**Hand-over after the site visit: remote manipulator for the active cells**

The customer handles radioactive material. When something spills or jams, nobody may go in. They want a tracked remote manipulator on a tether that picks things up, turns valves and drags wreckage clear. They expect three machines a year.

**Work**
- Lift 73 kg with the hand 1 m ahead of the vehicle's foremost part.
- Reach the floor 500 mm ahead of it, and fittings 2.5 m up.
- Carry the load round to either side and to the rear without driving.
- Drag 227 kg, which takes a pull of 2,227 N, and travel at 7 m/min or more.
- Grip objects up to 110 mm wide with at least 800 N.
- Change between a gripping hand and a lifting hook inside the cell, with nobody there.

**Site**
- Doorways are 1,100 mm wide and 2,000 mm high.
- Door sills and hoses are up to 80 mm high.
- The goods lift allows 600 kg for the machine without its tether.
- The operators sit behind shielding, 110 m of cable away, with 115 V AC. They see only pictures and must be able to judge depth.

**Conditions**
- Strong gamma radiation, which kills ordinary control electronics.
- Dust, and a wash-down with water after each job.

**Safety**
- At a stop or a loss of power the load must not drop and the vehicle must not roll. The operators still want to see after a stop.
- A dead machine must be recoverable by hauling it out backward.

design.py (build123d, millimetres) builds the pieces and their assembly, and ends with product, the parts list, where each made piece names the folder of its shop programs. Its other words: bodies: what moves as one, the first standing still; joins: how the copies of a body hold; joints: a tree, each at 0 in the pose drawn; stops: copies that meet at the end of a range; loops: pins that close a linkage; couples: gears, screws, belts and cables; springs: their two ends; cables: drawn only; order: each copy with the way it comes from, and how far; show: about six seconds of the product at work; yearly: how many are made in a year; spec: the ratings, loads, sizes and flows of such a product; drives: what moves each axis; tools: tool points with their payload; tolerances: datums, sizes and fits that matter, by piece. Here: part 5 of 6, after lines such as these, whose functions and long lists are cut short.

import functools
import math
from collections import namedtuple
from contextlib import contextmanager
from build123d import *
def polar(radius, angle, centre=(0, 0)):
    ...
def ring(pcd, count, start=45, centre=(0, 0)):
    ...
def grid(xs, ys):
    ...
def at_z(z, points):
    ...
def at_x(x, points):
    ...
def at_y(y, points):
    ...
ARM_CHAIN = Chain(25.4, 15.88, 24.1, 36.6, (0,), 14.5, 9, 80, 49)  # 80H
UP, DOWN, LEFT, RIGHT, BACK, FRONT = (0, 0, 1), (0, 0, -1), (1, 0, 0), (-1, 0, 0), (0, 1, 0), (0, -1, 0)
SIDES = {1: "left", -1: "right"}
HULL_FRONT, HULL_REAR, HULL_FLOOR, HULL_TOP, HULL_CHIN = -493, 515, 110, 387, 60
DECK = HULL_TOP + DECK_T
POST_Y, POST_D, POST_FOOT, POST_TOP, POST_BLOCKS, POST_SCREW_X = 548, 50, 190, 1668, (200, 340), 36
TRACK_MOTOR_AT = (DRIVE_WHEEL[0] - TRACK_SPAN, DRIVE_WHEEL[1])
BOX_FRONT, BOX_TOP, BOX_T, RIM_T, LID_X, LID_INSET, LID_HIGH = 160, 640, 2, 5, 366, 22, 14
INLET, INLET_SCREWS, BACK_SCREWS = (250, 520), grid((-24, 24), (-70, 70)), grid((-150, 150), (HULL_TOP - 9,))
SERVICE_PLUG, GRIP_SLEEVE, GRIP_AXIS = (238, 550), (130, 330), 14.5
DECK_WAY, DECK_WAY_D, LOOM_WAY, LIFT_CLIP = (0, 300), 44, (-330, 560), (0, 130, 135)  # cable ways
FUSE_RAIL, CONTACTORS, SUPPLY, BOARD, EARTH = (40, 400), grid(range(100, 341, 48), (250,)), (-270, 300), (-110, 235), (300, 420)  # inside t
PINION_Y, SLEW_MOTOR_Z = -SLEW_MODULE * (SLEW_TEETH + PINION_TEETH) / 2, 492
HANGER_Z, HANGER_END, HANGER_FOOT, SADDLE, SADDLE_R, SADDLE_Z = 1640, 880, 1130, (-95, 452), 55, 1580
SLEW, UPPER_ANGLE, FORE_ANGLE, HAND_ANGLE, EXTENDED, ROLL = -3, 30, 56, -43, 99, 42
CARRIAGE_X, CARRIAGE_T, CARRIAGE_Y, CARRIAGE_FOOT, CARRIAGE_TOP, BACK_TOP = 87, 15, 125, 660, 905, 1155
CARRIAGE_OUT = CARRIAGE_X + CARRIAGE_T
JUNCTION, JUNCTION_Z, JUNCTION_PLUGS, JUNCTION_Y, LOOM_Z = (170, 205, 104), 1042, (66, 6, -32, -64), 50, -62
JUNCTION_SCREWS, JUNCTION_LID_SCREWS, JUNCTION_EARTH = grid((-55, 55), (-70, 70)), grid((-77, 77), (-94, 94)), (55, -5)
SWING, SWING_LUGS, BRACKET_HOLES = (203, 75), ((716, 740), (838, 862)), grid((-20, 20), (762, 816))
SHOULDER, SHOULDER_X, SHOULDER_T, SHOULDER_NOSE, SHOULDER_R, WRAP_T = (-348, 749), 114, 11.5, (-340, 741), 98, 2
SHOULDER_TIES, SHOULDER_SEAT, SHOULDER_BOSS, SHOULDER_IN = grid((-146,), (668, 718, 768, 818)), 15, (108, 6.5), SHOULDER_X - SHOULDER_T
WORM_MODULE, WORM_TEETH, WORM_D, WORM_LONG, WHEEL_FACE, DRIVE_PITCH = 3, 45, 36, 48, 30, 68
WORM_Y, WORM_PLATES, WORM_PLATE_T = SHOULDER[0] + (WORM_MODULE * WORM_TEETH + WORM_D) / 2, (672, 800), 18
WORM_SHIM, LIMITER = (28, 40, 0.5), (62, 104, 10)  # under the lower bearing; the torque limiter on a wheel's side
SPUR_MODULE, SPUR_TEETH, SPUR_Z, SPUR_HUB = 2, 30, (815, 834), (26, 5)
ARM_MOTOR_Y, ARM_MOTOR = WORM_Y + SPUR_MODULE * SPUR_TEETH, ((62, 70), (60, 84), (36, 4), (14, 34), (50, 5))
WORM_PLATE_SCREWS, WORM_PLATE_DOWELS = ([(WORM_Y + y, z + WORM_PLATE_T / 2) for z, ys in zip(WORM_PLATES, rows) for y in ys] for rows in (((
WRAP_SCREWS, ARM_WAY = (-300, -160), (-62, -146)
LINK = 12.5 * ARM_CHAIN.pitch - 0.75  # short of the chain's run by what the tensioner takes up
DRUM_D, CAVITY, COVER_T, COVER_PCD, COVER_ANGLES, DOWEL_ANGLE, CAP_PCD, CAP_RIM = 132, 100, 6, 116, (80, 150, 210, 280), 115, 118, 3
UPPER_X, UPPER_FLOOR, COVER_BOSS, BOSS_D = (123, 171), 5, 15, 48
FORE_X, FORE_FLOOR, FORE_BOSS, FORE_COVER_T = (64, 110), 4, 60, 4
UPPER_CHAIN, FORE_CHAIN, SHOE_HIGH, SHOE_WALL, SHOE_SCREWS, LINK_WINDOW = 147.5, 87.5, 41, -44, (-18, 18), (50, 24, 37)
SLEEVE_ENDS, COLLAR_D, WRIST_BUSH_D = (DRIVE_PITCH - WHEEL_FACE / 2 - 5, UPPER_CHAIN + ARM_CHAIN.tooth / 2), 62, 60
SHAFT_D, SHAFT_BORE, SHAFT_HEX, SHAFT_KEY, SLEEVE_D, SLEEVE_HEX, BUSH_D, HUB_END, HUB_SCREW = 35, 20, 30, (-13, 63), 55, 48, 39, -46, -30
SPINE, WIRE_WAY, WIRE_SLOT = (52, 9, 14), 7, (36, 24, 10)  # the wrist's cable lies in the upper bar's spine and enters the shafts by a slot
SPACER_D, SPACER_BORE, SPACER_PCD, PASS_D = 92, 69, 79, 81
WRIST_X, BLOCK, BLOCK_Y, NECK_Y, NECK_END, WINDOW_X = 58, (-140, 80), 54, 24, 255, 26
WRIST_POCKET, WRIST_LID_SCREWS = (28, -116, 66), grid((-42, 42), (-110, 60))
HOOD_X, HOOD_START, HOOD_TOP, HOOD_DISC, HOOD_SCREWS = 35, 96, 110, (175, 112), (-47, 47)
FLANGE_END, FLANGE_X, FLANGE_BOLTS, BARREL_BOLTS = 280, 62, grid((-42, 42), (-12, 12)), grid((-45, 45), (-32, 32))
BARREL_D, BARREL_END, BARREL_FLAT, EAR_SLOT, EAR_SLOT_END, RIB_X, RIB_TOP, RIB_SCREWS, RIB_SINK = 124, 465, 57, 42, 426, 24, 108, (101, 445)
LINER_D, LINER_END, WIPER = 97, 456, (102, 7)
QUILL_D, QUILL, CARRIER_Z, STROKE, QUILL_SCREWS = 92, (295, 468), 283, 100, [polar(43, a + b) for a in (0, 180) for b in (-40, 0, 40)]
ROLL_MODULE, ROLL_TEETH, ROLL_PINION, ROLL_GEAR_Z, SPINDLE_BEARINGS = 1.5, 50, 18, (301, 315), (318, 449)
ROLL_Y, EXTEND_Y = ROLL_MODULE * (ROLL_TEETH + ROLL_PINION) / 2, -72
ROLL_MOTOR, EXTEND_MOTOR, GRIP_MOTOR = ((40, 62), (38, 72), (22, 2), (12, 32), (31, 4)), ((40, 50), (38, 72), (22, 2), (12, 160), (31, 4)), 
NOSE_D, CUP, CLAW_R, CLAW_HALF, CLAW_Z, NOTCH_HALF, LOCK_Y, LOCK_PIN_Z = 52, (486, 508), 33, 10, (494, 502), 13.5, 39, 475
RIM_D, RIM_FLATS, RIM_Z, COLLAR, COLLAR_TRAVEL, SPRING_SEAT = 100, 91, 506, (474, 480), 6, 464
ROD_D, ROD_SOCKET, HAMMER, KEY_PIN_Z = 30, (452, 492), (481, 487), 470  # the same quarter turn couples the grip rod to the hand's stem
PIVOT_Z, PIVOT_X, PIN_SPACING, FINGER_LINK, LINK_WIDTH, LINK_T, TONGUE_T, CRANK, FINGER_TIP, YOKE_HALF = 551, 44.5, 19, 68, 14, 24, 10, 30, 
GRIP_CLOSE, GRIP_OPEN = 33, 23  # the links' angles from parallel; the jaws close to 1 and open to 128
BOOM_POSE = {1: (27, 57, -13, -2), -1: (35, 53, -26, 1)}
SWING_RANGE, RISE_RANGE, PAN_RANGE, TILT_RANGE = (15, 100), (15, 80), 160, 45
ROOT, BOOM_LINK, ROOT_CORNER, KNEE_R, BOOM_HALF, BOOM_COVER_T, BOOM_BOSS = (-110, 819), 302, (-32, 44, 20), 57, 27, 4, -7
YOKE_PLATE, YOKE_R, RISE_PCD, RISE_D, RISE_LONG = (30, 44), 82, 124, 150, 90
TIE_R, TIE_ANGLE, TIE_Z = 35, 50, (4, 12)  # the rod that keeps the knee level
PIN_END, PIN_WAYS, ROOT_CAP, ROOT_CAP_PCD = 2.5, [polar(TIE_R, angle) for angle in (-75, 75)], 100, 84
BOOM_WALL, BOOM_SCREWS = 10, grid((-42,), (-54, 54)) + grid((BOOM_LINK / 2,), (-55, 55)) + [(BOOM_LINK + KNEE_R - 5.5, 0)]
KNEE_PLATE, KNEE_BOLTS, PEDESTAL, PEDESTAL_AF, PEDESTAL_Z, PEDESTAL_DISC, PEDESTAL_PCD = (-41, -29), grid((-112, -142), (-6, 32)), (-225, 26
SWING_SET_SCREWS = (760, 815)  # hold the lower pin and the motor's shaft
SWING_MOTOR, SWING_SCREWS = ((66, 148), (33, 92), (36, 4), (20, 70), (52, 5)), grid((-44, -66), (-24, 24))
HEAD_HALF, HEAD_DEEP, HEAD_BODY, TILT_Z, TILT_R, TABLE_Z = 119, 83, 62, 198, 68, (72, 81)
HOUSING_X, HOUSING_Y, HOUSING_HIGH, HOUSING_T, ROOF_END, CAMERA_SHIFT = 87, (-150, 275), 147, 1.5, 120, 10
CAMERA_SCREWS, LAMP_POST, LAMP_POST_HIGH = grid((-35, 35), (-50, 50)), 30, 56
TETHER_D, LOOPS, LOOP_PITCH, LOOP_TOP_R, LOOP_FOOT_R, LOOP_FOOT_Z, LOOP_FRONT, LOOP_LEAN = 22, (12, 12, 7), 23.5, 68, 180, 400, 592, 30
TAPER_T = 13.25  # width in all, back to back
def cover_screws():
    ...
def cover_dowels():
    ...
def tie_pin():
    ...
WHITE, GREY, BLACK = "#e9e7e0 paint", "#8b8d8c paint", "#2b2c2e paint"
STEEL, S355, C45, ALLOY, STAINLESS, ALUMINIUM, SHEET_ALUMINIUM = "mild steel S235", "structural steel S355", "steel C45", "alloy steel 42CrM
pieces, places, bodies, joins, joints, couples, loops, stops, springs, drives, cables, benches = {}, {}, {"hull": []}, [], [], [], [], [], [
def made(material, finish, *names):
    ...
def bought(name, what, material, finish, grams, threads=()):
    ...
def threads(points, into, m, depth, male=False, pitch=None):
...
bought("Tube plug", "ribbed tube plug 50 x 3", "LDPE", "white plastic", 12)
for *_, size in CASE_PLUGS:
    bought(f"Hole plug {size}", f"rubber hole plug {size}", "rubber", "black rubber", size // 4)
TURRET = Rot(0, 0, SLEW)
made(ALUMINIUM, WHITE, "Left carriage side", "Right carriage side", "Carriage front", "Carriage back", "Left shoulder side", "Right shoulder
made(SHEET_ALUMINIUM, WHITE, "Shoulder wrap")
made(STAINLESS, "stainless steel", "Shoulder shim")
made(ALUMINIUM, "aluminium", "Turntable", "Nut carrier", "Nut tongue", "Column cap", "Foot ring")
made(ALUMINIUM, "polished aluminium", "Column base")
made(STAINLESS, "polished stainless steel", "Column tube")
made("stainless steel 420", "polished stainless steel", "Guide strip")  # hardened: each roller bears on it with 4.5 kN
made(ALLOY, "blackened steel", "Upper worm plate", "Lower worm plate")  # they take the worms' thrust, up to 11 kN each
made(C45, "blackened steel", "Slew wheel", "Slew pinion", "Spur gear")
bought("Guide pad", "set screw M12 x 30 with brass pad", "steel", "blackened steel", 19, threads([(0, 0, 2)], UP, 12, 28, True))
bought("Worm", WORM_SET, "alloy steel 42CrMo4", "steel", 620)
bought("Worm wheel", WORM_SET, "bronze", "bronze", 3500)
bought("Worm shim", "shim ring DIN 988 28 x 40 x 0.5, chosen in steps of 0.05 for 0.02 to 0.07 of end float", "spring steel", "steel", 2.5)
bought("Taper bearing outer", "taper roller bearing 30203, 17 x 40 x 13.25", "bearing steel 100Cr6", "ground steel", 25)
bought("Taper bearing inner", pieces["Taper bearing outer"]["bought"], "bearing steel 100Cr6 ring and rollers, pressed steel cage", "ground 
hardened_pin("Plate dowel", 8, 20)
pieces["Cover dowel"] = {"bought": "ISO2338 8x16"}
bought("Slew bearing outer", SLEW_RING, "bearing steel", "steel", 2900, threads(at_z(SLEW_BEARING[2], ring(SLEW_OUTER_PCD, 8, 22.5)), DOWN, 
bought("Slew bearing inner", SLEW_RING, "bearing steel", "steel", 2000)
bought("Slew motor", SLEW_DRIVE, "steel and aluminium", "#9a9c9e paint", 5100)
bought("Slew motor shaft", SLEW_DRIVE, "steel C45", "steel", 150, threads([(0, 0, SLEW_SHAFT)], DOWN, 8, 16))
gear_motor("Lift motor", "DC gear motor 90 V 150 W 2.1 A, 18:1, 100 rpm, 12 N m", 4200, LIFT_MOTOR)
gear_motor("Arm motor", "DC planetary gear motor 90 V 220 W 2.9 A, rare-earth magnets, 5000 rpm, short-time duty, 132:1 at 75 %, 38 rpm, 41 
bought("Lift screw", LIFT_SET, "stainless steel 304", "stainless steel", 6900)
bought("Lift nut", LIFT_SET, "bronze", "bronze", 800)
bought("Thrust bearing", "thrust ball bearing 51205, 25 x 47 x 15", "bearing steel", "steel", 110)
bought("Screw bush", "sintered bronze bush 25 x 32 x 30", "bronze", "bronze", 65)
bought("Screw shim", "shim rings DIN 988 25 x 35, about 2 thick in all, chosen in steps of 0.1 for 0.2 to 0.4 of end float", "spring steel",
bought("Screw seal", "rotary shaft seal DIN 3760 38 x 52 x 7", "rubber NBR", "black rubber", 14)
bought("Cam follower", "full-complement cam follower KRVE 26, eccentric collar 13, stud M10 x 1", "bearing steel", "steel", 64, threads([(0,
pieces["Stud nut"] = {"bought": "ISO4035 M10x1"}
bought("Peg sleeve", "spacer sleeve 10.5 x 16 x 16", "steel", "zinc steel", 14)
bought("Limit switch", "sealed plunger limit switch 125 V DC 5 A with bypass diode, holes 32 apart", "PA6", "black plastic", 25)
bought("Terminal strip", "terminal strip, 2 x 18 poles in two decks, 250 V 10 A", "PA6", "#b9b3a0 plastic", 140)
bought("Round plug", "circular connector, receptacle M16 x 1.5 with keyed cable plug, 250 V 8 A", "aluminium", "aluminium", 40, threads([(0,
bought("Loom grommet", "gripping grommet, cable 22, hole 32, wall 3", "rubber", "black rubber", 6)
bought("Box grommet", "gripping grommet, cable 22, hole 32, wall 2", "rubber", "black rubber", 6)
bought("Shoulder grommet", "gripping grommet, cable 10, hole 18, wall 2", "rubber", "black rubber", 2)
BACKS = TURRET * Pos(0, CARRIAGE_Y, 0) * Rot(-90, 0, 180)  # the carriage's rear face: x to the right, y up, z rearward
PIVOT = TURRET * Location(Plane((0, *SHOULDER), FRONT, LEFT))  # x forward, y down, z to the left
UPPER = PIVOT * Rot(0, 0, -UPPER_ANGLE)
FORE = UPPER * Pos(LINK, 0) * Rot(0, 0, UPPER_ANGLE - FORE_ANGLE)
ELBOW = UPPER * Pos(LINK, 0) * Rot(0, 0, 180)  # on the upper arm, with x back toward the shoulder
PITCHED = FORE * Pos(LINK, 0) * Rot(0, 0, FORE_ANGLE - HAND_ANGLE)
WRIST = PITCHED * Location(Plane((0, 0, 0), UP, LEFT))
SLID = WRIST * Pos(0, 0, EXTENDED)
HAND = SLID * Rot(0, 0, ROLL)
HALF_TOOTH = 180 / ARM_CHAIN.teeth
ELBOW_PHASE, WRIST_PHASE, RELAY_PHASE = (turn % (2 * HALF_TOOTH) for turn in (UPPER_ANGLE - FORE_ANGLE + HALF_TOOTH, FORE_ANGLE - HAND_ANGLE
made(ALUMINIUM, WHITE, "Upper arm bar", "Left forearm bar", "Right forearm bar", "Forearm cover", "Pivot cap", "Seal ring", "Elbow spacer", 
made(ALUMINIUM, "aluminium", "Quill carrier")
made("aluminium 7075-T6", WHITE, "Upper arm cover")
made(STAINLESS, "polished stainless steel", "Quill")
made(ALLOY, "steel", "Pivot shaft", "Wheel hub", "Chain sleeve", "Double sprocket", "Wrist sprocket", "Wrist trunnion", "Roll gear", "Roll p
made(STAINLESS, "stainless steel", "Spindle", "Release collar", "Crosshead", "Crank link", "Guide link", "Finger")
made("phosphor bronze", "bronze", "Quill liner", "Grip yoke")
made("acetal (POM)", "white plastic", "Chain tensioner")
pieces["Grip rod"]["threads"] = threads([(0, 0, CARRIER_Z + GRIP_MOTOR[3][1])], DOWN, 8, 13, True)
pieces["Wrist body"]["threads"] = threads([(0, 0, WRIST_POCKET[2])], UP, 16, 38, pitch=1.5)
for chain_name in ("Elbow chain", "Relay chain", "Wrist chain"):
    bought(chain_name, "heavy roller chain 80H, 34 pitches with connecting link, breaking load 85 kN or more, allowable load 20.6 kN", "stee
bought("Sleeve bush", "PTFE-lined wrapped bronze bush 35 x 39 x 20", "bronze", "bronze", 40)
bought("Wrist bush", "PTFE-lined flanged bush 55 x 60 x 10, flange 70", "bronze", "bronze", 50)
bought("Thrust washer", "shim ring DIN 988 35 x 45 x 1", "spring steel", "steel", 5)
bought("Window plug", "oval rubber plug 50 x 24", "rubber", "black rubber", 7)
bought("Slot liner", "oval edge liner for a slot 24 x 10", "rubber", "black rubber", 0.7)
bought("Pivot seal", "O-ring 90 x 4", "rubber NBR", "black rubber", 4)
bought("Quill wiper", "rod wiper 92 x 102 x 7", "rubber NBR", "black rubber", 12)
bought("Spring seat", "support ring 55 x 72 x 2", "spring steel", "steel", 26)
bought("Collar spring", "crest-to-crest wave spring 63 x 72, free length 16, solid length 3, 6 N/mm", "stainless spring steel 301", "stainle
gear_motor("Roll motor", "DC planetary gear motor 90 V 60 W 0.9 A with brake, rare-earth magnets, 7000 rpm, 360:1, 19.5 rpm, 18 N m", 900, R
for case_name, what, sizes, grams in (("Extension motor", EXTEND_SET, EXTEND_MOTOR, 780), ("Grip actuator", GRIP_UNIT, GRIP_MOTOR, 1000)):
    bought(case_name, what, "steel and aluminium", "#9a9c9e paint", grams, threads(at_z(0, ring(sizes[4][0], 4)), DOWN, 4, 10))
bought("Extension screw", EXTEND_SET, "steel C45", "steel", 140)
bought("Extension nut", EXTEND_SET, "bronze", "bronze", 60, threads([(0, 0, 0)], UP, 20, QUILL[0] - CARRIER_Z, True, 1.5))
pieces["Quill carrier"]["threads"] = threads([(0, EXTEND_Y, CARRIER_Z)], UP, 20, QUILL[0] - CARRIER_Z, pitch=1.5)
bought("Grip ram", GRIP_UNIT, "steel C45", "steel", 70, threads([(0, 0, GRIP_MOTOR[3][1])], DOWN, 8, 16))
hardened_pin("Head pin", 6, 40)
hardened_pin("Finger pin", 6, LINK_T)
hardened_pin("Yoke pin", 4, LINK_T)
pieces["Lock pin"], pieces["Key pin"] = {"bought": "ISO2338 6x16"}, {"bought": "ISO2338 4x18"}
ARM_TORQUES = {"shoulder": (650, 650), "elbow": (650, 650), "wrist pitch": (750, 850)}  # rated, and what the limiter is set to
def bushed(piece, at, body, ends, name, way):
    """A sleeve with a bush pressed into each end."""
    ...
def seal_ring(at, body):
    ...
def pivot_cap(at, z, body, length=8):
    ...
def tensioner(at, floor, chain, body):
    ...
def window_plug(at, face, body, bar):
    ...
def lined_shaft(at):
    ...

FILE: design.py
def wrist():
    body = put("Wrist body", WRIST, "wrist")
    with aside("wrist flange", heading(WRIST), 200):
        put("Wrist flange", WRIST, "wrist")
        extender = unit(WRIST * Pos(0, EXTEND_Y, NECK_END), [("Extension motor", "wrist"), ("Extension screw", "extension screw")], DOWN, 200)
        screws("Cap screw", 4, 20, WRIST, at_z(FLANGE_END - 13, ring(EXTEND_MOTOR[4][0], 4, 45, (0, EXTEND_Y))), DOWN, "wrist")
    screws("Cap screw", 8, 30, WRIST, at_z(FLANGE_END - 10, FLANGE_BOLTS), DOWN, "wrist")
    with aside("wrist nose", heading(WRIST), 220):
        barrel = put("Wrist barrel", WRIST, "wrist")
        put("Quill liner", WRIST, "wrist", DOWN, 200, press=barrel)
        put("Quill wiper", WRIST * Pos(0, 0, BARREL_END - WIPER[1]), "wrist", travel=20, press=barrel)
        quill = put("Quill", SLID, "quill")
        rings = [bearing("61911", SLID * Pos(0, 0, z), "quill", "hand", way, 60) for z, way in zip(SPINDLE_BEARINGS, (DOWN, UP))]
        with aside("spindle", heading(WRIST), 220):
            spindle = put("Spindle", HAND, "hand")
            key(45, 14, HAND * Pos(0, 0, ROLL_GEAR_Z[0] + 8), "hand", spindle)
            put("Key pin", HAND * Pos(ROD_D / 2 - 2, 0, KEY_PIN_Z) * Rot(0, 90, 0), "hand", travel=30, press=spindle)
            collar = put("Release collar", HAND, "release collar", DOWN, 200)
            spring = put("Collar spring", HAND * Pos(0, 0, SPRING_SEAT), "hand", DOWN, 200)
            put("Spring seat", HAND * Pos(0, 0, SPRING_SEAT - 2), "hand", DOWN, 200)
        pressed(*((outer, quill) for outer, _ in rings), *((inner, spindle) for _, inner in rings))
        wheel = put("Roll gear", HAND * Pos(0, 0, ROLL_GEAR_Z[0]), "hand", DOWN, 40, press=spindle)
        circlip(45, HAND * Pos(0, 0, ROLL_GEAR_Z[0]) * FLIP, "hand", spindle)
        with aside("quill carrier", heading(WRIST, DOWN), 330):
            carrier = put("Quill carrier", SLID, "quill")
            spin = Rot(0, 0, 180 / ROLL_PINION - 90 - (ROLL - 90) * ROLL_TEETH / ROLL_PINION)
            roller = unit(SLID * Pos(0, ROLL_Y, CARRIER_Z), [("Roll motor", "quill"), ("Roll motor shaft", "roll motor", spin)], DOWN, 60)
            gripper = unit(SLID * Pos(0, 0, CARRIER_Z), [("Grip actuator", "quill"), ("Grip ram", "grip rod")], DOWN, 80)
            screws("Cap screw", 4, 16, SLID, at_z(QUILL[0] - 4.5, ring(GRIP_MOTOR[4][0], 4) + ring(ROLL_MOTOR[4][0], 4, 45, (0, ROLL_Y))), DOWN, "quill")
            pinion = put("Roll pinion", SLID * Pos(0, ROLL_Y, ROLL_GEAR_Z[0]) * spin, "roll motor", travel=40, press=roller[1])
            lead_nut = put("Extension nut", SLID * Pos(0, EXTEND_Y, CARRIER_Z), "quill")
            put("Grip rod", HAND, "grip rod", travel=30)
        screws("Cap screw", 3, 18, SLID, at_z(CARRIER_Z, QUILL_SCREWS), UP, "quill")
    for way in (-1, 1):
        screws("Cap screw", 6, 35, WRIST, [(x, y, NECK_END) for x, y in BARREL_BOLTS if y * way > 0], UP, "wrist", then=[heading(WRIST, (0, way * 100, 0))])
    for turn in (0, 180):
        lying = WRIST * Rot(0, 0, turn) * Rot(-90, 0, 180)
        put("Barrel rib", lying * Pos(0, 0, BARREL_FLAT), "wrist", travel=80)
        screws("Cap screw", 5, 45, lying, [(0, RIB_SCREWS[1], RIB_TOP - RIB_SINK)], DOWN, "wrist")
        screws("Cap screw", 5, 35, lying, [(0, NECK_END, RIB_SCREWS[0])], BACK, "wrist")
        put("Motor hood", lying * Pos(0, 0, NECK_Y), "wrist", travel=100)
        screws("Button screw", 5, 14, lying, [(x, HOOD_DISC[0], NECK_Y + 5) for x in HOOD_SCREWS], DOWN, "wrist")
    joint("wrist extension", "wrist", "quill", SLID * Pos(0, 0, 400), span=(-EXTENDED, STROKE - EXTENDED), kind="slide")
    joint("extension screw", "wrist", "extension screw", WRIST * Pos(0, EXTEND_Y, NECK_END))
    joint("wrist roll", "quill", "hand", SLID * Pos(0, 0, 400))
    joint("roll motor", "quill", "roll motor", SLID * Pos(0, ROLL_Y, CARRIER_Z))
    couples.append({"follows": "extension screw", "drive": "wrist extension", "ratio": -120, "between": [extender[1], lead_nut], "unit": True})
    couples.append({"follows": "roll motor", "drive": "wrist roll", "ratio": -ROLL_TEETH / ROLL_PINION, "between": [pinion, wheel]})
    joint("hand lock", "hand", "release collar", HAND * Pos(0, 0, COLLAR[0]), span=(-COLLAR_TRAVEL, 0), kind="slide")
    stops.append({"joint": "wrist extension", "at": STROKE - EXTENDED, "between": [carrier, barrel]})
    stops.extend({"joint": "hand lock", "at": at, "between": [collar, other]} for at, other in ((0, spindle), (-COLLAR_TRAVEL, quill)))
    springs.append({"copy": spring, "from": ["hand", spot(HAND, (0, 0, SPRING_SEAT))], "to": ["release collar", spot(HAND, (0, 0, COLLAR[0]))]})
    drive("wrist extension", extender, 2500, 3000, 5)
    drive("wrist roll", roller, 47, 94, 42, brake=True)
    return gripper


def hand(gripper):
    flat = HAND * Rot(90, 0, 0)  # y along the hand
    with aside("jaw hand", heading(HAND), 40, turn={"at": spot(HAND), "axis": heading(HAND), "angle": 90}):
        head = put("Crosshead", HAND, "hand")
        stem = put("Grip stem", HAND, "grip rod", DOWN, 100)
        yoke = put("Grip yoke", flat * Pos(0, PIVOT_Z), "grip rod", BACK, 60)
        put("Yoke pin", flat * Pos(0, PIVOT_Z, -LINK_T / 2), "grip rod", travel=40, press=[stem, yoke])
        for s, name in SIDES.items():
            at = lambda x, y: flat * Rot(0, 90 - 90 * s, 0) * Pos(PIVOT_X + x, PIVOT_Z + y)
            crank, guide, finger = f"{name} crank link", f"{name} guide link", f"{name} finger"
            with aside(finger, heading(at(0, 0), LEFT), 80):
                tip = put("Finger", at(0, FINGER_LINK), finger)
                for piece, x, body in (("Crank link", 0, crank), ("Guide link", PIN_SPACING, guide)):
                    put(piece, at(x, 0), body, FRONT, 40)
                    put("Finger pin", at(x, FINGER_LINK) * Pos(0, 0, -LINK_T / 2), finger, travel=40, press=tip)
            for x in (0, PIN_SPACING):
                put("Head pin", at(x, 0) * Pos(0, 0, -20), "hand", travel=60, press=head)
            joint(crank, "hand", crank, at(0, 0))
            joint(guide, "hand", guide, at(PIN_SPACING, 0))
            joint(finger, crank, finger, at(0, FINGER_LINK))
            loops.append({"between": [guide, finger], "at": spot(at(PIN_SPACING, FINGER_LINK)), "axis": heading(at(0, 0))})
            loops.append({"between": ["grip rod", crank], "type": "slot", "at": spot(at(-CRANK, 0)), "axis": heading(at(0, 0)), "along": heading(at(0, 0), LEFT)})
    for s in SIDES:  # the hand's lock holes guide the pins into the collar
        put("Lock pin", HAND * Pos(0, s * LOCK_Y, LOCK_PIN_Z), "release collar", travel=45, press="Release collar-1")
    joint("grip", "hand", "grip rod", HAND * Pos(0, 0, ROD_SOCKET[0] + 20), span=[round(CRANK * math.sin(math.radians(a)), 1) for a in (-GRIP_CLOSE, GRIP_OPEN)], kind="slide")
    drive("grip", gripper, 4000, 5000, 2)  # 880 N on each finger; the rated load hangs by a bail or handle, not by friction


def arm():
    turned = lambda at, s: at if s > 0 else at * FLIP
    lanes = {0: ("upper arm", "shoulder"), 1: ("elbow sleeve", "elbow"), -1: ("wrist sleeve", "wrist pitch")}
    turns = {0: 0, 1: ELBOW_PHASE, -1: RELAY_PHASE - HALF_TOOTH}
    worms, wheels, sleeves, sides = {}, {}, {}, {}
    with aside("shoulder", heading(TURRET, FRONT), 100):
        with aside("shoulder shaft", heading(TURRET, FRONT), 100):
            shaft = lined_shaft(UPPER)
            key(SHAFT_D, SHAFT_KEY[1], UPPER * Pos(0, 0, SHAFT_KEY[0]), "upper arm", shaft)
            hub = put("Wheel hub", UPPER, "upper arm", DOWN, 220)
            screws("Set screw", 6, 10, UPPER, [(-SHAFT_D / 2 - 10, 0, HUB_SCREW)], LEFT, "upper arm")
            wheels[0] = put("Worm wheel", UPPER, "upper arm", UP, 220, press=hub)
            circlip(45, UPPER * Pos(0, 0, WHEEL_FACE / 2) * Rot(0, 0, 180), "upper arm", hub, 220)
        for s, name in SIDES.items():
            body, at = lanes[s][0], turned(UPPER * Rot(0, 0, turns[s]), s)
            with aside(f"{name} shoulder side", heading(TURRET, (s, 0, 0)), 150):
                sides[s] = put(f"{name.title()} shoulder side", TURRET * handed(s, FLANK * Pos(0, 0, SHOULDER_IN)), "carriage")
                outer, inner = bearing("NJ1011", at * Pos(0, 0, SHOULDER_X - SHOULDER_SEAT), "carriage", body, travel=100)
                seal_ring(turned(PIVOT, s) * Rot(0, 0, 180), "carriage")
                sleeves[s] = bushed("Chain sleeve", at, body, SLEEVE_ENDS, body, UP)
                wheels[s] = put("Worm wheel", at * Pos(0, 0, DRIVE_PITCH), body, DOWN, 50)
                circlip(45, at * Pos(0, 0, DRIVE_PITCH - WHEEL_FACE / 2) * FLIP, body, sleeves[s])
            pressed((outer, sides[s]), (inner, sleeves[s]), (wheels[s], sleeves[s]))
        with aside("worm drives", heading(TURRET, BACK), 220):
            put("Upper worm plate", TURRET * Pos(0, WORM_Y, WORM_PLATES[1]), "carriage")
            plates, low_z = [f"{level} worm plate-1" for level in ("Lower", "Upper")], WORM_PLATES[0] + WORM_PLATE_T - TAPER_T
            for lane, (_, axis) in lanes.items():
                at, worm, output = TURRET * Pos(lane * DRIVE_PITCH, WORM_Y, 0), f"{axis} worm", f"{axis} motor"
                beside = TURRET * Pos(lane * DRIVE_PITCH, ARM_MOTOR_Y, 0)
                ahead = WORM_TEETH * (UPPER_ANGLE - turns[lane])  # brings the thread into the wheel's gap
                worm_turn, motor_turn = 90 + ahead, 270 + 180 / SPUR_TEETH - ahead
                motor = unit(beside * Pos(0, 0, WORM_PLATES[1]), [("Arm motor", "carriage"), ("Arm motor shaft", output, Rot(0, 0, motor_turn))], DOWN, 60)
                screws("Cap screw", 5, 22, beside, at_z(WORM_PLATES[1] + WORM_PLATE_T - 5.5, ring(ARM_MOTOR[4][0], 4)), DOWN, "carriage")
                rings = [("Taper bearing outer", "carriage"), ("Taper bearing inner", worm)]
                top = unit(at * Pos(0, 0, WORM_PLATES[1] + TAPER_T) * FLIP, rings, UP, 40)
                worms[lane] = put("Worm", at * Pos(0, 0, SHOULDER[1]) * Rot(0, 0, worm_turn), worm, DOWN, 60)
                key(14, 18, at * Pos(0, 0, sum(SPUR_Z) / 2) * Rot(0, 0, worm_turn), worm, worms[lane], [(0, 0, 40)], 5)
                low = unit(at * Pos(0, 0, low_z), rings, DOWN, 40)
                pressed((low[0], plates[0]), (top[0], plates[1]), (low[1], worms[lane]), (top[1], worms[lane]))
                gears = [put("Spur gear", place * Pos(0, 0, SPUR_Z[0]) * Rot(0, 0, turn), body, travel=40, press=shaft) for place, turn, body, shaft in ((beside, motor_turn, output, motor[1]), (at, worm_turn, worm, worms[lane]))]
                circlip(14, at * Pos(0, 0, SPUR_Z[1]), worm, worms[lane], 20)
                joint(worm, "carriage", worm, at * Pos(0, 0, WORM_PLATES[1] + 6))
                joint(output, "carriage", output, beside * Pos(0, 0, WORM_PLATES[1]))
                couples.append({"follows": output, "drive": worm, "ratio": -1, "between": gears})
                drive(axis, motor, *ARM_TORQUES[axis], 5, **({} if lane == 0 else {"with": "shoulder" if lane > 0 else "elbow"}))
            with aside("lower worm plate", DOWN, 40):
                put("Lower worm plate", TURRET * Pos(0, WORM_Y, WORM_PLATES[0]), "carriage")
                for lane in lanes:
                    put("Worm shim", TURRET * Pos(lane * DRIVE_PITCH, WORM_Y, low_z - WORM_SHIM[2]), "carriage", travel=30)
        for s in SIDES:
            for y, z in WORM_PLATE_DOWELS:
                put("Plate dowel", TURRET * handed(s, FLANK * Pos(y, z, SHOULDER_X - 20)), "carriage", travel=30, press=[sides[s], plates[z > SHOULDER[1]]])
            screws("Sunk screw", 8, 20, FLANK, at_z(SHOULDER_X, WORM_PLATE_SCREWS), DOWN, "carriage", s, TURRET)
    for s in SIDES:
        put("Shoulder shim", TURRET * FLANK * Pos(0, 0, min(s * CARRIAGE_OUT, s * SHOULDER_IN)), "carriage", BACK, 200)
        screws("Sunk screw", 10, 25, FLANK, at_z(SHOULDER_X, SHOULDER_TIES), DOWN, "carriage", s, TURRET)
    wrapper = put("Shoulder wrap", TURRET, "carriage", FRONT, 330)
    put("Shoulder grommet", TURRET * Pos(*ARM_WAY, SHOULDER_NOSE[1] + SHOULDER_R + WRAP_T), "carriage", snap=wrapper)
    for way in (-1, 1):
        screws("Button screw", 4, 10, TURRET, at_z(SHOULDER_NOSE[1] + way * (SHOULDER_R + WRAP_T), grid((SHOULDER_T / 2 - SHOULDER_X, SHOULDER_X - SHOULDER_T / 2), WRAP_SCREWS)), (0, 0, -way), "carriage")
    floor, bars = FORE_X[0] + FORE_FLOOR, {}
    with aside("forearm and wrist", heading(FORE, LEFT), 100):
        hand(wrist())
        for s, name in SIDES.items():
            at = turned(FORE, s)
            with aside(f"{name} forearm bar", heading(at), 60):
                bars[s] = put(f"{name.title()} forearm bar", at, "forearm")
                put("Wrist bush", at * Pos(LINK, 0), "forearm", DOWN, 30, press=bars[s])
                if s < 0:
                    put("Sleeve bush", at * Pos(0, 0, FORE_BOSS), "forearm", travel=60, press=bars[s])
            stub = put("Wrist trunnion" if s > 0 else "Wrist sprocket", turned(PITCHED, s), "wrist", travel=100)
            if s > 0:
                put("Elbow spacer", FORE, "forearm", DOWN, 60)
            screws("Cap screw" if s > 0 else "Sunk screw", 5, 18, at, at_z(floor, ring(SPACER_PCD, 6, 30)), DOWN, "forearm")
        screws("Set screw", 8, 25, WRIST, at_y(-SLEEVE_HEX / 2 + 0.02 - 25, grid((-43, 43), (0,))), BACK, "wrist", then=[heading(WRIST, (0, -40, 0))])
        put("Round plug", WRIST * Pos(0, 0, WRIST_POCKET[2]) * FLIP, "wrist", travel=10, then=[heading(WRIST, (0, -90, 0))])
        put("Wrist lid", WRIST * Pos(0, -BLOCK_Y, 0) * Rot(90, 0, 0), "wrist", travel=20)
        screws("Button screw", 4, 10, WRIST, at_y(-BLOCK_Y - 2, WRIST_LID_SCREWS), BACK, "wrist")
        fixed = bushed("Chain sleeve", FORE, "forearm", SLEEVE_ENDS, "forearm sleeve", UP)
        with aside("elbow shaft", heading(UPPER), 400):
            axle = lined_shaft(ELBOW)
        pressed((fixed, bars[1]))
        relay = bushed("Double sprocket", FORE * Rot(0, 0, WRIST_PHASE + HALF_TOOTH) * FLIP, "relay sprocket", (FORE_CHAIN - ARM_CHAIN.tooth / 2, SLEEVE_ENDS[1]), "relay sprocket", UP)
        step([wrist_chain := copy("Wrist chain", FORE * Pos(0, 0, -FORE_CHAIN), "forearm")], UP, 0, in_place="threaded")
        tensioner(FORE * FLIP, floor, FORE_CHAIN, "forearm")
        window_plug(FORE * FLIP, FORE_X[0], "forearm", bars[-1])
        for s in SIDES:
            at = turned(FORE, s)
            put("Forearm cover", at * Pos(0, 0, FORE_X[1]), "forearm", travel=100)
            screws("Sunk screw", 6, 16, at, at_z(FORE_X[1] + FORE_COVER_T, cover_screws()), DOWN, "forearm")
            pivot_cap(at * Pos(LINK, 0) * Rot(0, 0, 180), FORE_X[1] + FORE_COVER_T, "forearm", 6)
            seal_ring(at, "forearm")
    chains, face = {}, UPPER_X[1] + COVER_T
    # The left bar lies end for end, so that on both sides the shoe presses the lower, slack strand
    for s, chain, at, shafts in ((1, "Elbow chain", ELBOW, (axle, shaft)), (-1, "Relay chain", UPPER * FLIP, (shaft, axle))):
        bar = put("Upper arm bar", at, "upper arm", travel=80)
        step([chains.setdefault(s, copy(chain, UPPER * Pos(0, 0, s * UPPER_CHAIN), "upper arm"))], UP, 0, in_place="threaded")
        tensioner(at, UPPER_X[0] + UPPER_FLOOR, UPPER_CHAIN, "upper arm")
        window_plug(at, UPPER_X[0], "upper arm", bar)
        for x in (0, LINK):
            put("Thrust washer", at * Pos(x, 0, UPPER_X[1] - COVER_BOSS - 1.1), "upper arm", travel=40)
        for centre in cover_dowels():
            put("Cover dowel", at * Pos(*centre, face - 16.5), "upper arm", travel=30, press=bar)
        put("Upper arm cover", at * Pos(0, 0, UPPER_X[1]), "upper arm", travel=40)
        screws("Sunk screw", 6, 16, at, at_z(face, cover_screws()), DOWN, "upper arm")
        for x, held in zip((0, LINK), shafts):
            circlip(28, at * Pos(x, 0, face), "upper arm", held, 20)
            pivot_cap(at * Pos(x, 0) * Rot(0, 0, 180 * bool(x)), face, "upper arm")
    joint("shoulder", "carriage", "upper arm", UPPER, DOWN, (-110 - UPPER_ANGLE, 130 - UPPER_ANGLE), after={"lift": 550})  # the arm hangs straight down only when the carriage is raised
    joint("elbow", "upper arm", "forearm", FORE, DOWN, (-120 - FORE_ANGLE + UPPER_ANGLE, 120 - FORE_ANGLE + UPPER_ANGLE))
    joint("wrist pitch", "forearm", "wrist", PITCHED, DOWN, (-150 - HAND_ANGLE + FORE_ANGLE, 150 - HAND_ANGLE + FORE_ANGLE))
    joint("elbow sleeve", "upper arm", "elbow sleeve", UPPER * Pos(0, 0, 100), DOWN)
    joint("relay sprocket", "forearm", "relay sprocket", FORE * Pos(0, 0, -100), DOWN)
    joint("wrist sleeve", "upper arm", "wrist sleeve", UPPER * Pos(0, 0, -100), DOWN)
    couples.append({"follows": "elbow sleeve", "drive": "elbow", "between": [sleeves[1], fixed], "belt": chains[1]})
    couples.append({"follows": "relay sprocket", "drive": "wrist pitch", "between": [relay, stub], "belt": wrist_chain})
    couples.append({"follows": "wrist sleeve", "drive": "relay sprocket", "between": [sleeves[-1], relay], "belt": chains[-1]})
    for lane, (body, axis) in lanes.items():
        couples.append({"follows": f"{axis} worm", "drive": axis if lane == 0 else body, "ratio": WORM_TEETH, "between": [worms[lane], wheels[lane]], "unit": True})


made(ALUMINIUM, WHITE, "Boom bracket", "Left boom yoke", "Right boom yoke", "Boom link", "Boom cover", "Knee plate", "Pedestal", "Pedestal disc", "Lamp post")
made(ALUMINIUM, "#c4c3be paint", "Knee cap")
made(ALUMINIUM, WHITE, "Root cap")
made(ALUMINIUM, BLACK, "Plug plate")
made(C45, "zinc steel", "Knee shaft", "Tie pin")
made(S355, "zinc steel", "Knee crank", "Tie rod")
made(STAINLESS, "stainless steel", "Camera tray", "Camera roof")
made(STAINLESS, BLACK, "Camera mask")
RISE_UNIT, HEAD_UNIT, CAMERA_UNIT, LAMP_UNIT = "DC drum gear motor 90 V 30 W 0.5 A with slip clutch and adjustable limit switches, self-locking, 1 rpm, 130 N m", "pan and tilt actuator for 18 kg: two worm gear motors 24 V 25 W, limit switches", "vidicon camera 24 V 15 W with motor zoom lens 30 to 150, C mount", "flood lamp 24 V 100 W on a swivel"
gear_motor("Swing motor", "DC planetary gear motor 90 V 15 W 0.3 A with brake and adjustable limit switches, 1 rpm, 45 N m", 2600, SWING_MOTOR)
bought("Swing motor", pieces["Swing motor"]["bought"], "steel and aluminium", "#d4d3ce paint", 2600)
bought("Rise motor", RISE_UNIT, "steel and aluminium", "#d4d3ce paint", 4200, threads(at_z(0, ring(RISE_PCD, 4, 20) + ring(RISE_PCD, 4, 70)), DOWN, 6, 15))
bought("Rise shaft", RISE_UNIT, "steel C45", "steel", 300, threads([(0, 0, YOKE_PLATE[1] + BOOM_HALF - 6)], DOWN, 8, 20))
bought("Swing bush", "flanged bronze bush 20 x 36 x 24, flange 44 x 2", "bronze", "bronze", 165)
bought("Knee bush", "sintered bronze bush 25 x 30 x 20", "bronze", "bronze", 30)
bought("Rod bush", "PTFE-lined wrapped bush 10 x 12 x 8", "bronze", "bronze", 2)
bought("Pin washer", "large washer ISO 7093 5.3 x 15 x 1.2", "steel", "zinc steel", 1.5)
bought("End washer", "large washer 8.4 x 32 x 3", "steel", "zinc steel", 17)
bought("Tie screw", "shoulder screw ISO 7379 10 x 10, M8", "steel", "zinc steel", 20, threads([(0, 0, 0)], DOWN, 8, 13, True))
pieces["Swing pin"] = {"bought": "ISO2338 20x60"}
bought("Head foot", HEAD_UNIT, "aluminium", BLACK, 1100, threads(at_z(0, ring(PEDESTAL_PCD, 4, 0)), UP, 6, 10))
bought("Head body", HEAD_UNIT, "aluminium", "#3c3e40 paint", 7000)
bought("Head table", HEAD_UNIT, "aluminium", "#3c3e40 paint", 1600, threads([(x + s * CAMERA_SHIFT, y, TABLE_Z[1]) for x, y in CAMERA_SCREWS for s in SIDES], DOWN, 6, 7))
bought("Camera", CAMERA_UNIT, "aluminium", "#4a4c4e paint", 4800, threads([(0, y, HOUSING_T) for y in (130, 220)], UP, 6, 14) + threads([(x, HOUSING_Y[1] - 4, 60) for x in (-28, 28)], FRONT, 16, 8, pitch=1.5))
bought("Lens hood", CAMERA_UNIT, "aluminium", "#55575a paint", 90)
bought("Lens glass", CAMERA_UNIT, "glass", "#14161c plastic", 60)
bought("Lamp", LAMP_UNIT, "aluminium", "white paint", 480, threads([(0, 0, 0)], UP, 8, 18))
bought("Lamp glass", LAMP_UNIT, "glass", "#fffdf0 plastic", 70)


def boom_frames(s):
    """The frames of the swing, root, link, knee and head's foot, as they would stand on the left."""
    swing, rise, *_ = BOOM_POSE[s]
    swung = Pos(*SWING) * Rot(0, 0, swing) * FLANK
    link = swung * Pos(*ROOT) * Rot(0, 0, 180 - rise)
    knee = link * Pos(BOOM_LINK, 0) * Rot(0, 0, rise - 180)
    return swung, swung * Pos(*ROOT), link, knee, knee * Pos(PEDESTAL[0], PEDESTAL_Z[1] + PEDESTAL_DISC[1], PEDESTAL[1]) * Rot(-90, 0, 0)


def head_frames(s):
    foot = TURRET * handed(s, boom_frames(s)[4])
    body = Pos(foot.position) * Rot(0, 0, s * BOOM_POSE[s][2])
    table = body * Pos(0, 0, TILT_Z) * Rot(BOOM_POSE[s][3], 0, 0)
    return foot, body, table, table * Pos(s * CAMERA_SHIFT, 0, TABLE_Z[1])

def boom(s):
    name, (swing, rise, pan, tilt) = SIDES[s], BOOM_POSE[s]
    yoke_body, link_body, knee_body, rod_body, head_body, camera_body = (f"{name} {part}" for part in ("yoke", "boom", "knee", "tie rod", "head", "camera"))
    on = lambda at, about="X": TURRET * handed(s, at, about)
    fix = lambda kind, m, length, at, points, into, body, then=(): screws(kind, m, length, at, points, into, body, s, TURRET, then)
    swung, root, link, knee, _ = boom_frames(s)
    axis, (low, high) = Pos(*SWING), SWING_LUGS
    bracket = put("Boom bracket", on(axis, "Y"), "carriage", LEFT)
    fix("Cap screw", 8, 35, axis, at_x(CARRIAGE_OUT + 20 - SWING[0], BRACKET_HOLES), RIGHT, "carriage")
    put("Swing bush", on(axis * Pos(0, 0, low[0])), "carriage", travel=40, press=bracket)
    with aside(yoke_body, heading(on(axis, "Y"), LEFT), 150):
        yoke = put(f"{name.title()} boom yoke", on(swung), yoke_body)
        put("Tie pin", on(swung * Pos(*tie_pin())), yoke_body, DOWN, 40, press=yoke)
        face = root * Pos(0, 0, YOKE_PLATE[1]) * Rot(0, 180, 0)
        riser = [copy("Rise motor", on(face), yoke_body), copy("Rise shaft", on(link * Pos(0, 0, YOKE_PLATE[1]) * FLIP, "Y"), link_body)]
        step(riser, heading(on(root)), 120)
        fix("Cap screw", 6, 20, root, at_z(YOKE_PLATE[0] + 6.5, ring(RISE_PCD, 4, 20)), UP, yoke_body)
    top = axis * Pos(0, 0, high[1]) * FLIP
    swinger = [copy("Swing motor", on(top, "Y"), "carriage"), copy("Swing motor shaft", on(Pos(*SWING, high[1]) * Rot(0, 0, swing + 90) * FLIP, "Y"), yoke_body)]
    step(swinger, UP, 120)
    fix("Cap screw", 6, 20, axis, at_z(high[1] + 8, SWING_SCREWS), DOWN, "carriage")
    put("Swing pin", on(axis * Pos(0, 0, low[0] + 1)), yoke_body, DOWN, 65, press=yoke)
    screws("Set screw", 6, 16, swung, [(0, z, -26) for z in SWING_SET_SCREWS], UP, yoke_body, s, TURRET, then=[heading(on(swung), (250, 0, 0))])
    with aside(link_body, heading(on(root), DOWN), 70):
        box = put("Boom link", on(link, "Y"), link_body)
        put("Knee bush", on(knee * Pos(0, 0, -BOOM_HALF)), link_body, DOWN, 30, press=box)
        put("Knee shaft", on(knee), knee_body, DOWN, 60)
        put("Knee crank", on(knee * Pos(0, 0, BOOM_BOSS + 0.5 + 10 * (s < 0)) * Rot(0, 0, TIE_ANGLE - 90), "Z"), knee_body, (0, 0, s), 40)
        put("End washer", on(knee * Pos(0, 0, TIE_Z[0] - 0.5)), knee_body, travel=40)
        fix("Button screw", 8, 20, knee, [(0, 0, TIE_Z[0] + 2.5)], DOWN, knee_body)
        rod = swung * Pos(*tie_pin(), TIE_Z[0]) * Rot(0, 0, 180 - rise)
        with aside(rod_body, heading(on(rod)), 40):
            tie = put("Tie rod", on(rod, "Y"), rod_body)
            for x in (0, BOOM_LINK):
                put("Rod bush", on(rod * Pos(x, 0)), rod_body, travel=20, press=tie)
        put("Tie screw", on(knee * Pos(*polar(TIE_R, TIE_ANGLE), TIE_Z[0] - 0.5)), knee_body, travel=40)
        put("Boom cover", on(link * Pos(0, 0, BOOM_HALF - BOOM_COVER_T), "Y"), link_body, travel=30)
        fix("Sunk screw", 4, 12, link, at_z(BOOM_HALF, BOOM_SCREWS), DOWN, link_body)
        put("Knee cap", on(link * Pos(BOOM_LINK, 0, BOOM_HALF), "Y"), link_body, travel=30)
        fix("Button screw", 4, 6, link, at_z(BOOM_HALF + 2, ring(70, 3, 60, (BOOM_LINK, 0))), DOWN, link_body)
        put("Knee plate", on(knee * Pos(0, 0, KNEE_PLATE[s < 0]), "Z"), knee_body, (0, 0, -s), 30)
        put("End washer", on(knee * Pos(0, 0, KNEE_PLATE[0]) * FLIP), knee_body, travel=20)
        fix("Button screw", 8, 20, knee, [(0, 0, KNEE_PLATE[0] - 3)], UP, knee_body)
    fix("Sunk screw", 8, 20, root, [(0, 0, -BOOM_HALF)], UP, link_body)
    put("Pin washer", on(pin := swung * Pos(*tie_pin(), PIN_END - 1.2)), yoke_body, DOWN, 40)
    fix("Cap screw", 5, 10, pin, [(0, 0, 0)], UP, yoke_body, [heading(on(pin), (0, 0, -30))])
    put("Root cap", on(link * Pos(0, 0, -BOOM_HALF - 2), "Y"), link_body, DOWN, 20)
    fix("Button screw", 4, 6, link, at_z(-BOOM_HALF - 2, ring(ROOT_CAP_PCD, 3, 0)), UP, link_body)
    foot, body, table, housing = head_frames(s)
    with aside(head_body, UP, 150):
        block = knee * Pos(PEDESTAL[0], sum(PEDESTAL_Z) / 2, PEDESTAL[1]) * Rot(90, 0, 0)
        put("Pedestal", on(block, "Z"), knee_body)
        side_face = lambda angle, z, out: on(block * Pos(*polar(PEDESTAL_AF / 2 + out, angle), z) * Rot(0, 0, angle) * Rot(0, 90, 0))
        put("Plug plate", side_face(225, 0, 0), knee_body, travel=30)
        for seat_at in ((225, -17, 2), (225, 17, 2), (45, 0, 0)):
            put("Round plug", side_face(*seat_at), knee_body, travel=30)
        put("Pedestal disc", foot * Pos(0, 0, -PEDESTAL_DISC[1]), knee_body)
        head = [copy("Head foot", foot, knee_body), copy("Head body", body, head_body), copy("Head table", table, camera_body)]
        step(head, UP, 60)
        screws("Cap screw", 6, 85, foot, at_z(PEDESTAL_Z[0] - PEDESTAL_Z[1] - PEDESTAL_DISC[1], ring(PEDESTAL_PCD, 4, 0)), UP, knee_body)
    fix("Button screw", 8, 25, knee, at_z(KNEE_PLATE[0], KNEE_BOLTS), UP, knee_body)
    with aside(f"{name} camera housing", UP, 60):
        tray = put("Camera tray", housing, camera_body)
        roof = put("Camera roof", housing * Pos(0, 0, HOUSING_HIGH - HOUSING_T), camera_body, weld=tray)
        front = housing * Pos(0, HOUSING_Y[0] + 6, 0) * Rot(90, 0, 0)
        put("Camera mask", front, camera_body, weld=tray)
        put("Lamp post", post := housing * Pos(0, LAMP_POST, HOUSING_HIGH), camera_body)
        unit(post * Pos(0, 0, LAMP_POST_HIGH), [("Lamp", camera_body), ("Lamp glass", camera_body, Pos(0, 0, 16) * Rot(93, 0, 0) * Pos(0, 0, 176))])
        screws("Cap screw", 8, 70, post, [(0, 0, -HOUSING_T)], UP, camera_body, then=[heading(post, (0, 0, -150))])
    screws("Button screw", 6, 8, housing, at_z(HOUSING_T, CAMERA_SCREWS), DOWN, camera_body, then=[heading(housing, (0, 350, 0))])
    unit(housing, [("Camera", camera_body), ("Lens hood", camera_body, Pos(0, -118, 0) * Rot(90, 0, 0)), ("Lens glass", camera_body, Pos(0, -108, HOUSING_HIGH / 2 - 3) * Rot(90, 0, 0))], BACK, 450)
    screws("Button screw", 6, 12, housing, [(0, y, 0) for y in (130, 220)], UP, camera_body)
    for x in (-28, 28):
        put("Round plug", housing * Pos(x, HOUSING_Y[1] - 4, 60) * Rot(-90, 0, 0), camera_body, travel=30)
    lifting = (0, 0, -s)
    joint(f"{name} boom swing", "carriage", yoke_body, on(axis * Pos(0, 0, low[1])), (0, 0, s), [a - swing for a in SWING_RANGE])
    joint(f"{name} boom rise", yoke_body, link_body, on(root), lifting, [a - rise for a in RISE_RANGE])
    joint(knee_body, link_body, knee_body, on(knee * Pos(0, 0, -17)), lifting)
    joint(rod_body, yoke_body, rod_body, on(rod * Pos(0, 0, 4)), lifting)
    loops.append({"between": [rod_body, knee_body], "at": spot(on(knee * Pos(*polar(TIE_R, TIE_ANGLE), 8))), "axis": heading(on(knee))})
    joint(f"{name} pan", knee_body, head_body, foot * Pos(0, 0, HEAD_BODY + 15), span=(-PAN_RANGE, PAN_RANGE))
    joint(f"{name} tilt", head_body, camera_body, table, LEFT, (-TILT_RANGE - tilt, TILT_RANGE - tilt))
    drive(f"{name} boom swing", swinger, 45, 90, 6, brake=True)
    drive(f"{name} boom rise", riser, 130, 170, 6)
    drive(f"{name} pan", head[:2], 15, 30, 6)
    drive(f"{name} tilt", head[1:], 30, 60, 3)


# ---- Cables

def run(body, at, *points):
    """Points of a cable that this body carries, given in the frame at; a point may be followed by its direction."""
    return [(body, spot(at, p[:3]), heading(at, p[3]) if len(p) > 3 else None) for p in points]


def cable(d, *stretches, finish="black rubber"):
    points = [p for stretch in stretches for p in stretch]
    through = []
    for before, (body, p, way), after in zip(points[:1] + points, points, points[1:] + points[-1:]):
        way = Vector(way) if way else sum((v.normalized() for v in (Vector(p) - Vector(before[1]), Vector(after[1]) - Vector(p)) if v.length), Vector())
        through.append([body, [round(v, 1) for v in p], [round(v, 3) for v in way.normalized()]])
    cables.append({"d": d, "finish": finish, "through": through})


def tether():
    world, crown = Location(), HANGER_Z + POST_D / 2 + TETHER_D / 2 - LOOP_TOP_R
    mouth = (INLET[0], HULL_REAR + BOX_T + 52, INLET[1] + 107)
    points = [(*mouth, UP), (mouth[0] - 70, mouth[1], 1000), (LOOP_TOP_R + 22, mouth[1] + 4, crown - 160)]
    for layer, count in enumerate(LOOPS):
        top, foot = LOOP_TOP_R + layer * TETHER_D, LOOP_FOOT_R + layer * TETHER_D
        for k in range(count):
            y = LOOP_FRONT + LOOP_PITCH * (count - 1 - k if layer % 2 else k)
            lean = (foot - top) / (crown - LOOP_FOOT_Z)
            points += [(top, y, crown, (-lean, 0, 1)), (0, y, crown + top, RIGHT), (-top, y, crown, (-lean, 0, -1))]
            if (layer + 1, k + 1) != (len(LOOPS), count):
                points += [(-foot, y + LOOP_LEAN, LOOP_FOOT_Z, (-lean, 0, -1)), (0, y + LOOP_LEAN + 8, LOOP_FOOT_Z - foot, LEFT), (foot, y + LOOP_LEAN + 12, LOOP_FOOT_Z, (-lean, 0, 1))]
    cable(TETHER_D, run("hull", world, *points, (-225, 660, 800), (-256, 598, 400, DOWN)), run("hull", ANCHOR, *((0, y, GRIP_AXIS, BACK) for y in GRIP_SLEEVE)),
          run("hull", world, (-205, 900, 40), (-60, 1010, TETHER_D / 2), (150, 1020, TETHER_D / 2, LEFT), (700, 1020, TETHER_D / 2), (1000, 850, TETHER_D / 2)))
    # the loom hangs from the saddle, and its loop feeds the carriage at any height
    x, y, top, r = *SADDLE, SADDLE_Z + 14, SADDLE_R + TETHER_D / 2
    cable(TETHER_D, run("hull", world, (FUSE_RAIL[0] - 136, FUSE_RAIL[1], DECK + 22, RIGHT), (-215, FUSE_RAIL[1] - 25, DECK + 105), (-290, FUSE_RAIL[1] - 5, LOOM_WAY[1] - 15), (LOOM_WAY[0], 460, LOOM_WAY[1], BACK), (LOOM_WAY[0], HULL_REAR + 10, LOOM_WAY[1], BACK), (LOOM_WAY[0], HULL_REAR + 85, LOOM_WAY[1] + 80, UP), (-215, 500, 1250), (x - r, y, top, UP), (x, y, top + r, LEFT), (x + r, y, top, DOWN),
                       (-45, 490, 940, DOWN), (-30, 400, 840, FRONT), (-25, 275, 960), (-20, 258, 1085, UP), (0, 328, 1155, BACK), (15, 398, 1070, DOWN)),
          run("carriage", BACKS * Pos(0, JUNCTION_Z + LOOM_Z), (-8, 0, JUNCTION[2] + 85, DOWN), (0, 0, JUNCTION[2], DOWN), (0, 28, 33, (0, 0.68, -0.73))))


def hull_wiring():
    level, world = Pos(0, 0, DECK), Location()
    rail = lambda x, side: (FUSE_RAIL[0] + x, FUSE_RAIL[1] + side * 30, 20, (0, side, 0))
    into = lambda x, side: (*rail(x, side)[:3], (0, -side, 0))
    socket = lambda x, z: (INLET[0] + x, HULL_REAR - 20, INLET[1] + z - DECK, FRONT)
    fan = (CONTACTORS[2][0] + 24, 186, 115)
    cable(14, run("hull", level, socket(0, 30), (INLET[0] - 5, 360, 160), (*fan, (0, -0.8, -0.6))))
    for k, (x, y) in enumerate(CONTACTORS):
        cable(6, run("hull", level, fan, ((x + fan[0]) / 2, 178, 85), (x, y - 64, 58), (x, y - 40, 40, BACK)))
        cable(6, run("hull", level, (x, y + 40, 40, BACK), ((x + 84 + 16 * k) / 2, 332, 22 + 7 * k), into(44 + 16 * k, -1)))
    cable(7, run("hull", level, (BOARD[0] - 32, BOARD[1] + 38, 19, BACK), (BOARD[0] - 32, 310, 70), (-60, 270, 150), (195, 235, 155), (SERVICE_PLUG[0], BOX_FRONT + 30, SERVICE_PLUG[1] - DECK, FRONT), (SERVICE_PLUG[0], BOX_FRONT - 10, SERVICE_PLUG[1] - DECK, FRONT)))
    cable(8, run("hull", level, socket(-8, -10), (INLET[0] - 40, 462, 90), (175, 465, 35), into(112, 1)))
    cable(4, run("hull", level, socket(8, -40), (285, 478, 50), (EARTH[0], EARTH[1] + 45, 10), (EARTH[0], EARTH[1] + 20, 3, FRONT)), finish="green rubber")
    cable(8, run("hull", level, rail(-128, -1), (-130, 335, 25), (-180, 340, 30), (SUPPLY[0] + 50, 340, 30, RIGHT)))
    cable(7, run("hull", level, (SUPPLY[0] + 50, 250, 30, LEFT), (BOARD[0] - 56, BOARD[1], 19, LEFT)), finish="red rubber")
    cable(9, run("hull", level, (BOARD[0], BOARD[1] + 38, 19, BACK), (BOARD[0] + 12, 325, 20), into(-112, -1)))
    down = lambda x, y: [(DECK_WAY[0] + x, DECK_WAY[1] + y, DECK + 6, DOWN), (DECK_WAY[0] + x, DECK_WAY[1] + y, HULL_TOP - 6, DOWN)]
    for s in SIDES:
        y, z = TRACK_MOTOR_AT
        cable(9, run("hull", level, rail(s * 16 - FUSE_RAIL[0], -1), (s * 13, 335, 35)), run("hull", world, *down(s * 11, 6), (s * 70, 270, 345), (s * 200, 220, 340), (s * 245, y + 20, z + 85), (s * 250, y, z + 50, DOWN)))
    cable(7, run("hull", level, rail(-80, -1), (-30, 325, 40)), run("hull", world, *down(-6, -10), (-40, 230, 330), (-190, 60, 320), (-190, -200, 320), (-50, -330, 330), (0, -330, HULL_TOP - 6, UP), (0, -330, DECK + 20, UP), (20, -310, SLEW_MOTOR_Z - 8), (70, PINION_Y - 75, SLEW_MOTOR_Z, BACK)))
    # the lift motor turns with the column: its lead lies round it in a loose turn
    cable(7, run("hull", level, rail(0, -1), (30, 325, 40)), run("hull", world, *down(6, -10), (0, 230, 200), (*LIFT_CLIP, FRONT), (-85, 20, 125), (-20, -100, 125)), run("column", TURRET, (80, -40, 135), (70, 10, 160), (38, 0, 170, RIGHT)))


def plug_end(s, k, out=50):
    return (s * (JUNCTION[0] / 2 + out), CARRIAGE_Y + JUNCTION_Y, JUNCTION_Z + JUNCTION_PLUGS[k], (s, 0, 0))


def from_junction(s, k):
    """From the terminal strip out through one of the junction box's plugs."""
    return run("carriage", TURRET, (s * 22, CARRIAGE_Y + 22, JUNCTION_Z + JUNCTION_PLUGS[k] / 2, (s, 0, 0)), plug_end(s, k, -8), plug_end(s, k))


def arm_wiring():
    y = CARRIAGE_Y + JUNCTION_Y
    cable(4, run("carriage", BACKS * Pos(0, JUNCTION_Z), (22, 34, 14, LEFT), (JUNCTION_EARTH[0] - 10, 36, 11), (JUNCTION_EARTH[0], JUNCTION_EARTH[1] + 20, 9, FRONT)), finish="green rubber")
    cable(10, from_junction(-1, 1), run("carriage", TURRET, (-172, y - 45, 1055), (-140, 10, 1060), (-108, -100, 990), (*ARM_WAY, 870, DOWN), (*ARM_WAY, 800, DOWN)))
    for lane in (-1, 0, 1):
        cable(6, run("carriage", TURRET, (*ARM_WAY, 800, DOWN), ((ARM_WAY[0] + lane * DRIVE_PITCH) / 2, ARM_WAY[1] + 4, 740), (lane * DRIVE_PITCH, ARM_WAY[1], 700), (lane * DRIVE_PITCH, ARM_MOTOR_Y + 30, 675, FRONT)))
    cable(5, from_junction(1, 1), run("carriage", TURRET, (160, y - 30, 1040), (125, 70, 980), (CARRIAGE_OUT + 22, 8, CARRIAGE_TOP + 25), (CARRIAGE_OUT, 0, CARRIAGE_TOP + 9, RIGHT)))
    cable(4, run("carriage", TURRET, (CARRIAGE_OUT, -6, CARRIAGE_TOP + 9, LEFT), (CARRIAGE_OUT + 17, -6, CARRIAGE_TOP - 20, DOWN), (CARRIAGE_OUT + 17, -6, CARRIAGE_FOOT + 15, DOWN), (CARRIAGE_OUT, -6, CARRIAGE_FOOT - 9, RIGHT)))
    # The six cores for the wrist (three motors, brake, return, earth) pass through the hollow pivots and the left bar's spine, and end in a plug under the wrist's lid
    inner, top, low, gap, (start, y, _) = WIRE_SLOT[0], UPPER_X[1] + COVER_T - WIRE_WAY / 2, UPPER_X[1] - WIRE_WAY / 2, DRIVE_PITCH / 2, SPINE
    cable(5, run("carriage", TURRET, (*ARM_WAY, 800, DOWN), (10, ARM_WAY[1], 730), (gap, ARM_MOTOR_Y + 20, 705, FRONT), (gap, WORM_Y, 705, FRONT), (gap, SHOULDER[0], 700, FRONT)),
          run("upper arm", UPPER, (46, 16, inner - 3), (20, 0, inner - 2, (-1, 0, 0.4)), (0, 0, inner + 30, UP), (-4, 0, top - 18, UP), (14, -1, top, LEFT), (30, -3.8, top), (start + 4, -y, low + 1), (start + 25, -y, low, LEFT)),
          run("upper arm", ELBOW, (start + 25, y, low, RIGHT), (start + 4, y, low + 1), (30, 3.8, top), (14, 1, top, RIGHT), (-4, 0, top - 18, DOWN), (0, 0, inner + 22, DOWN), (17, 0, inner - 2, (1, 0, -0.6)), (26, 0, inner - 25, DOWN), (12, 23, -20)),
          run("forearm", FORE, (8, -25, -15), (26, -7, 25), (31, 0, 52, UP), (31, 0, 84, UP), (50, 0, 101, LEFT), (LINK - 22, 0, 98, LEFT), (LINK, 0, 76, DOWN)),
          run("wrist", WRIST, (30, 0, 0, RIGHT), (15, 0, 1), (0, 0, 18, UP), (0, 0, 108, UP)))
    cable(3, run("wrist", WRIST, (0, 0, 108, UP), (-12, -20, 122), (0, EXTEND_Y + 20, 116), (0, EXTEND_Y, NECK_END - 122, UP)))
    cable(3, run("wrist", WRIST, (0, 0, 108, UP), (14, 8, 130), (-14, -8, 160)), run("quill", SLID, (0, 0, CARRIER_Z - 150, UP)))
    cable(3, run("wrist", WRIST, (0, 0, 108, UP), (-10, 25, 125), (12, 85, 150)), run("quill", SLID, (0, ROLL_Y, CARRIER_Z - 134, UP)))
